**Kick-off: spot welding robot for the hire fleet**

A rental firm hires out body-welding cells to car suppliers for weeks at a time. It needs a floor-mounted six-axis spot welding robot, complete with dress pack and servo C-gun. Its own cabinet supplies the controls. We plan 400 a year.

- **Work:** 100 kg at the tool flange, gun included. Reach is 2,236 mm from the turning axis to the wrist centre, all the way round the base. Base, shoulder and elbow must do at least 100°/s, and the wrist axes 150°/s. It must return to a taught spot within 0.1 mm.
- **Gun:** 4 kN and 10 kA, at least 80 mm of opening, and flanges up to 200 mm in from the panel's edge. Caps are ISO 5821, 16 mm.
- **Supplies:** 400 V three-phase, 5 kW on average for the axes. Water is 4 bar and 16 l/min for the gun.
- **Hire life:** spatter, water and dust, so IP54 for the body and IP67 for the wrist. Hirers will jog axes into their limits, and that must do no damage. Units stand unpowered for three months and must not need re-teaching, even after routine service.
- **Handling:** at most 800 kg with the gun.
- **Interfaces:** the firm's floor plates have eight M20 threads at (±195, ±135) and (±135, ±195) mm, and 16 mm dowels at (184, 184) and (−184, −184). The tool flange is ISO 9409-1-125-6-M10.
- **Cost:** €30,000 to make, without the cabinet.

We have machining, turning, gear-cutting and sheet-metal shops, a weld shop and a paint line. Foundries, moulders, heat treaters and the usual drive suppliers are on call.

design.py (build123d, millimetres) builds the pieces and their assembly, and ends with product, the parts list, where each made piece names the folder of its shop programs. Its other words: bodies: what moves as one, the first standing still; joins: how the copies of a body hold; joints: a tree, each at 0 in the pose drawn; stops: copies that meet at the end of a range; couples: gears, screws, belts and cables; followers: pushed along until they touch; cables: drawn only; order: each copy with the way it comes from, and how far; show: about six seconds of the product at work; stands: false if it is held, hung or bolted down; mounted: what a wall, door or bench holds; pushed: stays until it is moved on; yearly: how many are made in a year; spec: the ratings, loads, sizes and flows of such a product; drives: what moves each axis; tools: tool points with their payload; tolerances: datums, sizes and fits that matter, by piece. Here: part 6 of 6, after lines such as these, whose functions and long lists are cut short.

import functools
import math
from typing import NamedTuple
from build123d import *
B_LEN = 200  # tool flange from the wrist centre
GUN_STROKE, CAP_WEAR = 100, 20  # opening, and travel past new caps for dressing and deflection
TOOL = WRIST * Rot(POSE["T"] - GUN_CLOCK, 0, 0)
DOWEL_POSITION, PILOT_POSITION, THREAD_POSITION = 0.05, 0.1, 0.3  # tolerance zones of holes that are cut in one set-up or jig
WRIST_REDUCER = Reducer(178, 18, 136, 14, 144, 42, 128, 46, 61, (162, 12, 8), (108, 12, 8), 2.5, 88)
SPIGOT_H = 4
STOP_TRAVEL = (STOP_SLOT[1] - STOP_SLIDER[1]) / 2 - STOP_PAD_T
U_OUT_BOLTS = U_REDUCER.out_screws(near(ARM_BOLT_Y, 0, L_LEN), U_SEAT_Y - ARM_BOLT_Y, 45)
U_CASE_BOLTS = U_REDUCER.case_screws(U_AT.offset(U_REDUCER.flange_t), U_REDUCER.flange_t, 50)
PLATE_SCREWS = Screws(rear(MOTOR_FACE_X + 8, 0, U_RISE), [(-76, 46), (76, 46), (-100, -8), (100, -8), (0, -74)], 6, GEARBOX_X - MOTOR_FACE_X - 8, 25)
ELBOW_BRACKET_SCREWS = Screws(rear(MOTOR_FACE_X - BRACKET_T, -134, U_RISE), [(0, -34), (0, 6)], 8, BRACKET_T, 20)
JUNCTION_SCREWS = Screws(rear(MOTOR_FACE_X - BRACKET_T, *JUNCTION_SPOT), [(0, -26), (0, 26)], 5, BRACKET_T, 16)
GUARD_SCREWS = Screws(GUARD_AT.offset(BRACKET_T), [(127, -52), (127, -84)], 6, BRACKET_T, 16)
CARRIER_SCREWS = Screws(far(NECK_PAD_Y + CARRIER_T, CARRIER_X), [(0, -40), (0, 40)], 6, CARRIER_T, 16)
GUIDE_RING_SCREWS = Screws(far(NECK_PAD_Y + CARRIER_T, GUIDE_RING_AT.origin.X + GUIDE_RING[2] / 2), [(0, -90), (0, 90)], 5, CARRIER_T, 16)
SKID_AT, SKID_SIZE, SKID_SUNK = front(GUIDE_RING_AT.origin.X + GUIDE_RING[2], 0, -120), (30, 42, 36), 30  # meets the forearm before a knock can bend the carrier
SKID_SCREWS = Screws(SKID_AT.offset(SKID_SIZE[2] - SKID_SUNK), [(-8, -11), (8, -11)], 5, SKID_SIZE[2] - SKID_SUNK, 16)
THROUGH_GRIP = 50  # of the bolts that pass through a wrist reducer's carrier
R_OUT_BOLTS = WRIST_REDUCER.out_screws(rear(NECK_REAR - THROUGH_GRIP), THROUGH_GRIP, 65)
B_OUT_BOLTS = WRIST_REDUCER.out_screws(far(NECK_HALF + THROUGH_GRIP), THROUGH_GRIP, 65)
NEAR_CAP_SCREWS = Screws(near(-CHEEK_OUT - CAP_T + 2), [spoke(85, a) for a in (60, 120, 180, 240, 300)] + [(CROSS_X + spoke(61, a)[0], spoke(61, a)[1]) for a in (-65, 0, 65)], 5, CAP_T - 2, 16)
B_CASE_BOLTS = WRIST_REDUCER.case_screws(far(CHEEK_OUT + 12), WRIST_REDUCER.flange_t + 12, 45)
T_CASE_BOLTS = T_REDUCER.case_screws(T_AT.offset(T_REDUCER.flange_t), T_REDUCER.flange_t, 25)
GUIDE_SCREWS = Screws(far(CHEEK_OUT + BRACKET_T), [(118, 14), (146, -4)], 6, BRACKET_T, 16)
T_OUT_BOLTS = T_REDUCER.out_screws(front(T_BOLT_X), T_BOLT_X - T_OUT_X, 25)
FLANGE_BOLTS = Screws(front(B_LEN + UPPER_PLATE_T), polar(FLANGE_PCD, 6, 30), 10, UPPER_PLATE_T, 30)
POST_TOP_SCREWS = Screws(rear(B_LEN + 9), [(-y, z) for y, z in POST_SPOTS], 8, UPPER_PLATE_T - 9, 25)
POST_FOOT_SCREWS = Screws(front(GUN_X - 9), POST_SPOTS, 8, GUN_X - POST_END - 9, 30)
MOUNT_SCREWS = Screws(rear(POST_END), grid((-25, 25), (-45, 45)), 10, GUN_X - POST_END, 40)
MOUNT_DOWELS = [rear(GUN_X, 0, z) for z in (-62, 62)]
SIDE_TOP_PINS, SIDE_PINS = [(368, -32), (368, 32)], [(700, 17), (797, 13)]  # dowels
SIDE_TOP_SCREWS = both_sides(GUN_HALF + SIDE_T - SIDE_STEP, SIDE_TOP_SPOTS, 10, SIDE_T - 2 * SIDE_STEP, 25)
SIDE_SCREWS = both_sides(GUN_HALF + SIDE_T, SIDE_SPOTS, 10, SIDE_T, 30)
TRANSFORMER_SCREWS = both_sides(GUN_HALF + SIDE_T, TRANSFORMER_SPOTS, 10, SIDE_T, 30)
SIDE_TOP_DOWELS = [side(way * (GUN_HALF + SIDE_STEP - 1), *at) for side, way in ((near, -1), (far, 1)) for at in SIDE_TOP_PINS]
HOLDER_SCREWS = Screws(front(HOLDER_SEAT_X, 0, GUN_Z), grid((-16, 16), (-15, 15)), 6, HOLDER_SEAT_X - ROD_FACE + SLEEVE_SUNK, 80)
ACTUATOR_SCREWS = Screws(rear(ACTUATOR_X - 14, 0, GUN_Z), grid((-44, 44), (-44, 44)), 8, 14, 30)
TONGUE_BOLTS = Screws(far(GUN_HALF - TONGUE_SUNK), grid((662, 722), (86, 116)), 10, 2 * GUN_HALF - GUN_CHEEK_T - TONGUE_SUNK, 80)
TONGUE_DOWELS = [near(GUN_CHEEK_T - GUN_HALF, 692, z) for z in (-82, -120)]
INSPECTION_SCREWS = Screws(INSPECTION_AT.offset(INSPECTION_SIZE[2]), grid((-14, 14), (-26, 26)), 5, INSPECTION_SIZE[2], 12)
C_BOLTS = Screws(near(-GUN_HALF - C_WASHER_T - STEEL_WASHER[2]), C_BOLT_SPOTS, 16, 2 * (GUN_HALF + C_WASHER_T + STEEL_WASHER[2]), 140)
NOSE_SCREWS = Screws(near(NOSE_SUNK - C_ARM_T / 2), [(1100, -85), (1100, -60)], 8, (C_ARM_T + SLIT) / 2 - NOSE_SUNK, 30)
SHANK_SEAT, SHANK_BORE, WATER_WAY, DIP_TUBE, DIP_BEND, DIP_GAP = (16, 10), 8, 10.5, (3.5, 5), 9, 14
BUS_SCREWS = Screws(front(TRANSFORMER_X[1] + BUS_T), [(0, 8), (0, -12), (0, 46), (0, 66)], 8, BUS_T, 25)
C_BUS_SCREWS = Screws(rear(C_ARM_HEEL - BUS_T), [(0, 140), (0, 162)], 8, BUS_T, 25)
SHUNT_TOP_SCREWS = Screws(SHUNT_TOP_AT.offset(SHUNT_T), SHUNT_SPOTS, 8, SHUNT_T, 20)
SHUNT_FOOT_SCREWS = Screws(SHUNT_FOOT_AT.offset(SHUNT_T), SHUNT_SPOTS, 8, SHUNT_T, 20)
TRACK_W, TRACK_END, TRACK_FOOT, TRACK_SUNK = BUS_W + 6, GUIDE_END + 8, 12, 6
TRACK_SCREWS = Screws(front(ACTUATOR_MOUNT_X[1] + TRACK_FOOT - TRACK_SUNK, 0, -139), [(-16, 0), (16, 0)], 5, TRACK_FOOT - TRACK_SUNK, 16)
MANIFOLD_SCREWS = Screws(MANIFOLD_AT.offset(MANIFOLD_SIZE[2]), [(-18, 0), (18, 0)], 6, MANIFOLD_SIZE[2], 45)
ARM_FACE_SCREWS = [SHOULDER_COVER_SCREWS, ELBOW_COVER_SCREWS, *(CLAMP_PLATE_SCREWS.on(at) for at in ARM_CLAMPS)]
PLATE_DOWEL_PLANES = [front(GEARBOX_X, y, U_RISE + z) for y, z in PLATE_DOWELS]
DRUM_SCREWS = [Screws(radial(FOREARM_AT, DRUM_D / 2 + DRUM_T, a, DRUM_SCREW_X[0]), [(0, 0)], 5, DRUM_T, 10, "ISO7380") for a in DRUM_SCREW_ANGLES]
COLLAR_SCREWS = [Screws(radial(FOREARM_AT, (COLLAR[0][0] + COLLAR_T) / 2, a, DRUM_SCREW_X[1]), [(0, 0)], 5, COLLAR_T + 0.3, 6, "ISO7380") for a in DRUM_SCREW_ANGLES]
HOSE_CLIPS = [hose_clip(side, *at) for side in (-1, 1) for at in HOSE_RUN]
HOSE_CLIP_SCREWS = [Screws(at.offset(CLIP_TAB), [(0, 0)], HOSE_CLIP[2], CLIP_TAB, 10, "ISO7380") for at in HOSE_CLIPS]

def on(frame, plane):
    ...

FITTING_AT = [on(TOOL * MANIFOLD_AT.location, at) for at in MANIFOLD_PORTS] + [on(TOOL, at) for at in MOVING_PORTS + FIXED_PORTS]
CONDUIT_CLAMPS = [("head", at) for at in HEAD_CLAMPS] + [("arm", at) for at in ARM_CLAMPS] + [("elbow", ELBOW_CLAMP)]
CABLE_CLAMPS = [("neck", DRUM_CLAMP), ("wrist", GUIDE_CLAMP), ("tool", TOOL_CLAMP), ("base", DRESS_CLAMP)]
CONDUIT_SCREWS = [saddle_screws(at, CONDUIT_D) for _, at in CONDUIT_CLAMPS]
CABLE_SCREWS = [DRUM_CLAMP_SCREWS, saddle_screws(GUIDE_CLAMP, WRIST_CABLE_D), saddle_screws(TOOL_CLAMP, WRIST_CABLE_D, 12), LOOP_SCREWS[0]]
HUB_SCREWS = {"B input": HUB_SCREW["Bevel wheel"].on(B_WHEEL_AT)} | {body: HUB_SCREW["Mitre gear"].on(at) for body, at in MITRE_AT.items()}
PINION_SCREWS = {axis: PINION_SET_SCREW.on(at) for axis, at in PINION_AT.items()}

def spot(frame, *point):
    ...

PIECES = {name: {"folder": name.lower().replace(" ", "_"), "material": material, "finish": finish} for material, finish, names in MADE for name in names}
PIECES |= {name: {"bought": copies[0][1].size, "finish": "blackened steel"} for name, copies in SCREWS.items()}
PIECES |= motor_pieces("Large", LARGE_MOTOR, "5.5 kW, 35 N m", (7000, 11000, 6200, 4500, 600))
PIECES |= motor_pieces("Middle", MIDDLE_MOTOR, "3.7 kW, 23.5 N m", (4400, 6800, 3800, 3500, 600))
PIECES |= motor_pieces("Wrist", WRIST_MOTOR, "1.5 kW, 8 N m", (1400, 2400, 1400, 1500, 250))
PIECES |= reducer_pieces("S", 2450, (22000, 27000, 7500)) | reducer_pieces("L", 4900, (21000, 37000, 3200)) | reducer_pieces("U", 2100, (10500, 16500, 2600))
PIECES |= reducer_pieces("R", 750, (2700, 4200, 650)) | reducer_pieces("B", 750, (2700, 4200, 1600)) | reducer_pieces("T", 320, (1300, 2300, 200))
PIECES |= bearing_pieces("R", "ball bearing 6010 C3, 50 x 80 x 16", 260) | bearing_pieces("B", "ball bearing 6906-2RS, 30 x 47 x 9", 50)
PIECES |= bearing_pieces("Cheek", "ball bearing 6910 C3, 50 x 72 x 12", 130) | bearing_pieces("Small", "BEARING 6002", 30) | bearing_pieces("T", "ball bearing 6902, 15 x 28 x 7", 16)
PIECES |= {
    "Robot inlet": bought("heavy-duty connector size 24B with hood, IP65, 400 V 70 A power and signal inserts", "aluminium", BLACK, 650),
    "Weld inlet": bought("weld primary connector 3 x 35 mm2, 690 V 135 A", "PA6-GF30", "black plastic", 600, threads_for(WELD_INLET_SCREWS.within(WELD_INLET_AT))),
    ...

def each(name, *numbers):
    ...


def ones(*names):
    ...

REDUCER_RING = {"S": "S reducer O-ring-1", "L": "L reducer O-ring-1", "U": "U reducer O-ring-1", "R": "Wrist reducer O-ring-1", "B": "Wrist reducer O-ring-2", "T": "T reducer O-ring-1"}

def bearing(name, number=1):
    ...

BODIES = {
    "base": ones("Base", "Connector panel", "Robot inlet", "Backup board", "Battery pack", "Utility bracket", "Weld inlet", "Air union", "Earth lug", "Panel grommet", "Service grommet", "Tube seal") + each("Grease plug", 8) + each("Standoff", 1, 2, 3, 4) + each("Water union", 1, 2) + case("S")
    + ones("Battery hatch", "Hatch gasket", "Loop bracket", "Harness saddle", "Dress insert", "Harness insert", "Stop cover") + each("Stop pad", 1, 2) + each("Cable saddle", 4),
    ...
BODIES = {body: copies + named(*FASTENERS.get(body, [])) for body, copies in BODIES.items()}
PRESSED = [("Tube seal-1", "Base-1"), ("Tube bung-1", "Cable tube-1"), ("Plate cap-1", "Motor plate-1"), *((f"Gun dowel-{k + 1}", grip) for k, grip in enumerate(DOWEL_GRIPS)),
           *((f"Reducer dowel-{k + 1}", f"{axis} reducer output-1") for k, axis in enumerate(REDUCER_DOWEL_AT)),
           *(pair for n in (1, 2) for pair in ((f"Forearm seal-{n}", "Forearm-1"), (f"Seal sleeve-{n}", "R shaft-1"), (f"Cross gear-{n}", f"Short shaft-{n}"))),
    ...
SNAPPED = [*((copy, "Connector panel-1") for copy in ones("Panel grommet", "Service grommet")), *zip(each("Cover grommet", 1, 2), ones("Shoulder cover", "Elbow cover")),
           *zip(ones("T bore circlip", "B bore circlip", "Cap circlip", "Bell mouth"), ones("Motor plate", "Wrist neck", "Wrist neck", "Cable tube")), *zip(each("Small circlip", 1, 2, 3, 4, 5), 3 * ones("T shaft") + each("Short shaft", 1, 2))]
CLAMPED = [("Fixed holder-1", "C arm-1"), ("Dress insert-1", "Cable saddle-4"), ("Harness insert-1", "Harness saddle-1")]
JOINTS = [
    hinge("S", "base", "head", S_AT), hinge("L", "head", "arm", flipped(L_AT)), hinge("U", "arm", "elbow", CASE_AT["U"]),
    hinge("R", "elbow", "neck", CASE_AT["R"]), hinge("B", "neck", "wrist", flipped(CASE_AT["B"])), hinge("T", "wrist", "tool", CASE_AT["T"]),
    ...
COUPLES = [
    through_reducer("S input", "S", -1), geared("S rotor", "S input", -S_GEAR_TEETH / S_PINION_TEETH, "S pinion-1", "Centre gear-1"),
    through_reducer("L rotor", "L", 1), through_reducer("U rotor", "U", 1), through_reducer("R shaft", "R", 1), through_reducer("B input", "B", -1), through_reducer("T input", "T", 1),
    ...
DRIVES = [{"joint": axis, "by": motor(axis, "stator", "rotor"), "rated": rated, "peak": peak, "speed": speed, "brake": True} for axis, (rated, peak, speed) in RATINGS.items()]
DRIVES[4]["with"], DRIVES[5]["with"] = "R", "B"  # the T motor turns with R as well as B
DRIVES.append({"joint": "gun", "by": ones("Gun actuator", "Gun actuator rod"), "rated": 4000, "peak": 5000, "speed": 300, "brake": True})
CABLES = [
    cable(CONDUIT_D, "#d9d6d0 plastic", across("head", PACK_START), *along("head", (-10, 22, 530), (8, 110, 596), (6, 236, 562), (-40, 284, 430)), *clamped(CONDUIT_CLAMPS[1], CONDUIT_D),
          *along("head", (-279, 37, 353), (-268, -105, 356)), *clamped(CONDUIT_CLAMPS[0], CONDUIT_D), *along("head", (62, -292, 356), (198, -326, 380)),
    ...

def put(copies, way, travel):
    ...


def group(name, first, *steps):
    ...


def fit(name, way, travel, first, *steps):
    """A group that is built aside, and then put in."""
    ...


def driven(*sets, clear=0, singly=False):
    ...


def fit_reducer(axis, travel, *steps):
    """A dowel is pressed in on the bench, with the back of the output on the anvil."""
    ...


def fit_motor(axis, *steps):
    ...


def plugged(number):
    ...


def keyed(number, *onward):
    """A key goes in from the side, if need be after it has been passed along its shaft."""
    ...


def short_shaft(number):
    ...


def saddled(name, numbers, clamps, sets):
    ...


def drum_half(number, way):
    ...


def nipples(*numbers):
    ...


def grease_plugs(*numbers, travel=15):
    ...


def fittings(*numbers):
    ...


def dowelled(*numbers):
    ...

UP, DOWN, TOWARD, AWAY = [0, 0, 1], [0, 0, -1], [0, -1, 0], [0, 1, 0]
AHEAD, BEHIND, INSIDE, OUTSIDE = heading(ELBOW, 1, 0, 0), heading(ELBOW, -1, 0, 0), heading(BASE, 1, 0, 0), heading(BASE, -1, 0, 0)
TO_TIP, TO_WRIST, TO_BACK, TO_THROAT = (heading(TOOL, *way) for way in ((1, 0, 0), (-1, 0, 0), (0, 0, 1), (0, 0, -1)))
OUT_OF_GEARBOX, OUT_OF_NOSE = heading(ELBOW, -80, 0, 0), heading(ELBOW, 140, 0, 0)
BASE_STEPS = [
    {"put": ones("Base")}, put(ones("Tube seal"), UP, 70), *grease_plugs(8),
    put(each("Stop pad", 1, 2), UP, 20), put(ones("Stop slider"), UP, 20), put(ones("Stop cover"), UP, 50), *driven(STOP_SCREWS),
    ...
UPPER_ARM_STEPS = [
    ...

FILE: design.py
    keyed(2, OUT_OF_GEARBOX), put(ones("B gear"), BEHIND, 50),
    put(bearing("B"), AHEAD, 150), put(ones("B bore circlip"), AHEAD, 140), put(ones("Pinion spacer"), AHEAD, 140), keyed(3, OUT_OF_NOSE), put(ones("Bevel pinion"), AHEAD, 140),
    *fit("T shaft", BEHIND, 920, ones("T shaft"), put(each("Small circlip", 2), BEHIND, 45), keyed(4), put(ones("T gear"), BEHIND, 40)),
    put(ones("T thrust bearing"), AHEAD, 110), put(each("Small circlip", 3), AHEAD, 110), put(ones("Thrust spacer"), AHEAD, 110), keyed(5, OUT_OF_NOSE), put(ones("Mitre gear"), AHEAD, 110), *driven(HUB_SCREWS["T shaft"], clear=45),
    put(ones("T spacer"), BEHIND, 25), put(each("Plate dowel", 1, 2), BEHIND, 20),
    *fit("motor plate", BEHIND, 30, ones("Motor plate"), put(bearing("T"), AHEAD, 20), *(put(ones(name), AHEAD, 20) for name in ("Wave washer", "Shim ring", "T bore circlip"))), *driven(PLATE_SCREWS),
    put(ones("Small circlip"), BEHIND, 20), put(ones("Plate cap"), BEHIND, 20), put(ones("Neck cap"), AHEAD, 30), put(ones("Cap circlip"), AHEAD, 30),
    # In this order each pinion passes only gears that are still free to turn
    *(step for axis in "RBT" for step in fit_motor(axis, put(ones(f"{axis} pinion"), AHEAD, 75), *driven(PINION_SCREWS[axis]))),
    *fit("cable carrier", AHEAD, 580, ones("Guide ring"), put(ones("Ring skid"), AHEAD, 20), *driven(SKID_SCREWS, clear=SKID_SUNK), put(ones("Cable carrier"), AWAY, 20), *driven(GUIDE_RING_SCREWS)),
    *driven(CARRIER_SCREWS), *saddled("Cable saddle", [1], CABLE_CLAMPS, CABLE_SCREWS),
    *grease_plugs(5, 6, 7, 10, 11), *drum_half(1, AWAY), *drum_half(2, TOWARD), *driven(*DRUM_SCREWS), put(ones("Drum collar"), AHEAD, 640), *driven(*COLLAR_SCREWS),
    put(bearing("Cheek"), TOWARD, 25), put(ones("Shaft seal"), TOWARD, 20),
    *fit("wrist body", TO_TIP, 200, ones("Wrist body"), *short_shaft(2), *fit_reducer("T", 90, put(each("Mitre gear", 4), TO_WRIST, 25), *driven(HUB_SCREWS["T input"])), *driven(T_CASE_BOLTS, clear=15)),
    *short_shaft(1), put(ones("Near wrist cap"), TOWARD, 20), *driven(NEAR_CAP_SCREWS),
    group("B reducer", ones("B reducer case", "B reducer output", "B reducer input"), put([REDUCER_RING["B"]], AWAY, 30), put(ones("Bevel wheel"), TOWARD, 30), *driven(HUB_SCREWS["B input"], clear=30)), put(["@B reducer"], AWAY, 100), *driven(B_OUT_BOLTS),
    put(ones("Far wrist cap"), AWAY, 30), *driven(B_CASE_BOLTS), *nipples(7, 8), put(ones("Tool flange"), TO_TIP, 30), *driven(T_OUT_BOLTS), *grease_plugs(12, 13, 14, travel=20),
    *fit_reducer("U", 100), *driven(U_CASE_BOLTS), put(ones("Motor guard"), AWAY, 200), *driven(GUARD_SCREWS), *fit_motor("U"), *nipples(5, 6),
]

DRESS_STEPS = [
    *grease_plugs(1, 2, 3, 4, travel=100), *(step for k, name in enumerate(("Shoulder cover", "Elbow cover")) for step in fit(name.lower(), TOWARD, 20, ones(name), put(each("Cover grommet", k + 1), TOWARD, 15))),
    put(each("Clamp plate", 1, 2), TOWARD, 20), *driven(*ARM_FACE_SCREWS),
    *fit("elbow bracket", TOWARD, 120, ones("Elbow bracket"), put(ones("Junction box"), AHEAD, 20), *driven(JUNCTION_SCREWS), put(ones("Air fitting"), AHEAD, 15)), *driven(ELBOW_BRACKET_SCREWS), put(ones("Cable guide"), AWAY, 40), *driven(GUIDE_SCREWS),
    *saddled("Conduit saddle", range(1, 6), CONDUIT_CLAMPS, CONDUIT_SCREWS), *saddled("Cable saddle", [2], CABLE_CLAMPS[1:], CABLE_SCREWS[1:]),
    *fit("upper plate", TO_TIP, 30, ones("Upper flange plate"), put(ones("Flange dowel"), TO_WRIST, 25), put(ones("Centring ring"), TO_WRIST, 25), put(each("Flange post", 1, 2), TO_TIP, 20), *driven(POST_TOP_SCREWS), *dowelled(1, 2, 3, 4)), *driven(FLANGE_BOLTS),
    *fit("lower plate", TO_TIP, 30, ones("Lower flange plate"), put(ones("Gun mount"), TO_TIP, 20), *driven(MOUNT_SCREWS), *dowelled(5, 6), *saddled("Cable saddle", [3], CABLE_CLAMPS[2:], CABLE_SCREWS[2:])), *driven(POST_FOOT_SCREWS),
]
GUN_STEPS = [
    *fit("actuator mount", AWAY, 100, ones("Actuator mount"), *dowelled(7, 8), put(ones("Shunt track"), TO_TIP, 20), *driven(TRACK_SCREWS, clear=TRACK_SUNK)), put(each("Insulator", 1), AWAY, 20),
    *fit("C arm", AWAY, 60, ones("C arm"), *(step for k, at in enumerate(HOSE_CLIPS) for step in (put(each("Hose clip", k + 1), on(TOOL, at), 20), *driven(HOSE_CLIP_SCREWS[k])))),
    *fit("transformer", AWAY, 120, ones("Transformer"), put(ones("Moving bus bar", "Fixed bus bar"), TO_TIP, 20), *driven(BUS_SCREWS), put(ones("Water manifold"), TO_BACK, 20), *driven(MANIFOLD_SCREWS), *fittings(*range(1, 7)),
         put(each("Main fitting", 1, 2), TO_WRIST, 15), put(ones("Weld plug"), TO_BACK, 20), put(ones("Thermostat plug"), AWAY, 20), put(each("Shunt lug", 1), TO_THROAT, 20), *driven(SHUNT_TOP_SCREWS)), *driven(C_BUS_SCREWS),
    put(each("Insulator", 2), AWAY, 20), put(ones("Far gun cheek"), AWAY, 20), *driven(TONGUE_BOLTS),
    put(each("Insulating bush", 1, 2, 3, 4), TOWARD, 55), put(each("Insulating bush", 5, 6, 7, 8), AWAY, 55), put(each("Washer M16", 1, 2, 3, 4), TOWARD, 10), *driven(C_BOLTS),
    put(each("Washer M16", 5, 6, 7, 8), AWAY, 40), put(each("Lock nut M16", 1, 2, 3, 4), AWAY, 40),
    put(each("Side plate", 1), TOWARD, 20), put(each("Side plate", 2), AWAY, 20), *dowelled(9, 10, 11, 12), *driven(*SIDE_SCREWS, *TRANSFORMER_SCREWS),
    put(ones("Gun actuator", "Gun actuator rod"), TO_WRIST, 320), *driven(ACTUATOR_SCREWS), *plugged(6), put(ones("Grease port cover"), TOWARD, 20), *driven(INSPECTION_SCREWS),
    put(ones("Rod insulator"), TO_TIP, 20),
    *fit("moving electrode", TO_TIP, 20, ones("Moving holder"), *fit("dip tube", TO_TIP, 40, each("Tube gland", 2), put(ones("Moving dip tube"), TO_WRIST, 90)), put(ones("Moving shank"), TO_TIP, 75), put(each("Electrode cap", 2), TO_TIP, 20)),
    *(put(each(name, 1, 2, 3, 4), TO_TIP, 80) for name in ("Insulating sleeve", "Insulating washer", "Washer M6")), *driven(HOLDER_SCREWS),
    put(each("Shunt lug", 2), TO_BACK, 20), *driven(SHUNT_FOOT_SCREWS), *fittings(7, 8),
    # The fixed dip tube goes in with its gland, and its end is then drawn out through the shank's seat
    *fit("fixed electrode", TO_THROAT, 70, ones("Fixed holder"), put(ones("Tube gland"), TO_THROAT, 100), {"put": ones("Fixed dip tube"), "in_place": "threaded"}, put(ones("Fixed shank"), TO_WRIST, 40),
         put(ones("Water plug"), TO_THROAT, 15), put(each("Electrode cap", 1), TO_WRIST, 20), *fittings(9, 10)), *driven(NOSE_SCREWS, clear=10),
]
ORDER = [
    *BASE_STEPS,
    *fit("upper arm", AWAY, 120, ones("Elbow housing"), *UPPER_ARM_STEPS), *driven(U_OUT_BOLTS, clear=70),
    *DRESS_STEPS,
    *fit("gun", TO_TIP, 70, ones("Near gun cheek"), *GUN_STEPS), *dowelled(13, 14, 15, 16), *driven(*SIDE_TOP_SCREWS),
]


def within_holes(planes, depth):
    return [at.offset(depth).origin for at in planes]


def positioned(points, zone, **more):
    return [{"at": list(point), "position": zone, **more} for point in points]


# Pieces that meet on two round dowels: a point on the axis of each hole
DOWELLED = {
    "Elbow housing": within_holes(PLATE_DOWEL_PLANES, 5),
    "Motor plate": within_holes(PLATE_DOWEL_PLANES, -5),
    "Lower flange plate": within_holes(MOUNT_DOWELS, 5),
    "Gun mount": within_holes(MOUNT_DOWELS + SIDE_TOP_DOWELS, -5),
    "Side plate": [(*at, 5) for at in SIDE_TOP_PINS + SIDE_PINS],
    "Near gun cheek": [(*at, 5) for at in SIDE_PINS] + [(at.origin.X, at.origin.Z, 5) for at in TONGUE_DOWELS],
    "Far gun cheek": [(*at, 5) for at in SIDE_PINS],
    "Actuator mount": within_holes(TONGUE_DOWELS, -5),
}
TOLERANCES = {name: {"features": positioned(holes, DOWEL_POSITION)} for name, holes in DOWELLED.items()}
# The long bolts of the wrist's reducers find their threads round the neck's two pilots
NECK_PILOTS = within_holes([R_OUT_BOLTS.seat, B_OUT_BOLTS.seat], -THROUGH_GRIP - SPIGOT_H / 2)
NECK_THREADS = within_holes(R_OUT_BOLTS.planes() + B_OUT_BOLTS.planes(), -THROUGH_GRIP - 5)
TOLERANCES["Wrist neck"] = {"features": positioned(NECK_PILOTS, PILOT_POSITION, d=WRIST_REDUCER.spigot) + positioned(NECK_THREADS, THREAD_POSITION)}

product = {
    "name": "Spot welding robot with servo C-gun",
    "yearly": 400,
    "pieces": PIECES,
    "bodies": BODIES,
    # Covers, the connector panel, the pedestal, the motor plate, the sleeves' flanges and the reducers' output faces are bedded in liquid gasket,
    # and all screws are class 12.9, set with thread locker, which also seals those that reach a grease room; neither is a join here
    "joins": [[*pair, "press"] for pair in PRESSED] + [[*pair, "snap"] for pair in SNAPPED] + [[*pair, "clamp"] for pair in CLAMPED] + [[copy, "Base-1", "glue"] for copy in each("Stop pad", 1, 2)],
    "joints": JOINTS,
    "stops": [{"joint": "S stop", "at": way * STOP_TRAVEL, "between": ["Stop slider-1", copy]} for way, copy in zip((1, -1), each("Stop pad", 1, 2))],
    "followers": [{"joint": "S stop", "between": ["Stop slider-1", "Turning head-1"], "pushed": True}],
    "couples": COUPLES,
    "drives": DRIVES,
    "tools": [{"on": "Tool flange-1", "at": spot(TOOL, B_LEN, 0, 0), "payload_kg": 100}],  # the gun is part of this load, not carried on top of it
    "tolerances": TOLERANCES,
    "cables": CABLES,
    "order": ORDER,
    "show": [
        {"move": {"gun": GUN_STROKE, "S": -35, "L": 22, "U": 10, "B": -15}, "seconds": 1.3},
        {"move": {"gun": 0}, "seconds": 0.5},
        {"move": {"gun": GUN_STROKE}, "seconds": 0.4},
        {"move": {"S": 25, "L": 38, "U": 22, "R": 55, "B": -50, "T": -90}, "seconds": 1.4},
        {"move": {"gun": 0}, "seconds": 0.5},
        {"move": {"gun": GUN_STROKE}, "seconds": 0.4},
        {"move": {"S": 0, "L": 0, "U": 0, "R": 0, "B": 0, "T": 0}, "seconds": 1.3},
        {"move": {"gun": 0}, "seconds": 0.4},
    ],
    "stands": False,
    "mounted": ["Base-1"],
    "spec": {
        "grams": 725000,  # 660 kg of robot, and a gun estimated at 65
        "volts": 400, "watts": 5000,
        "ip": 54,  # the wrist is IP67
        "mates": [["Tool flange-1", "PCD 125"]],
        "loads": [{"joint": "gun", "newtons": 4000}],
        "flows": [{"of": "water", "bar": 4, "in": list(FITTING_AT[k].offset(10).origin), "out": list(FITTING_AT[k + 1].offset(10).origin), "bore": DIP_TUBE[0]} for k in (6, 8)],
    },
}
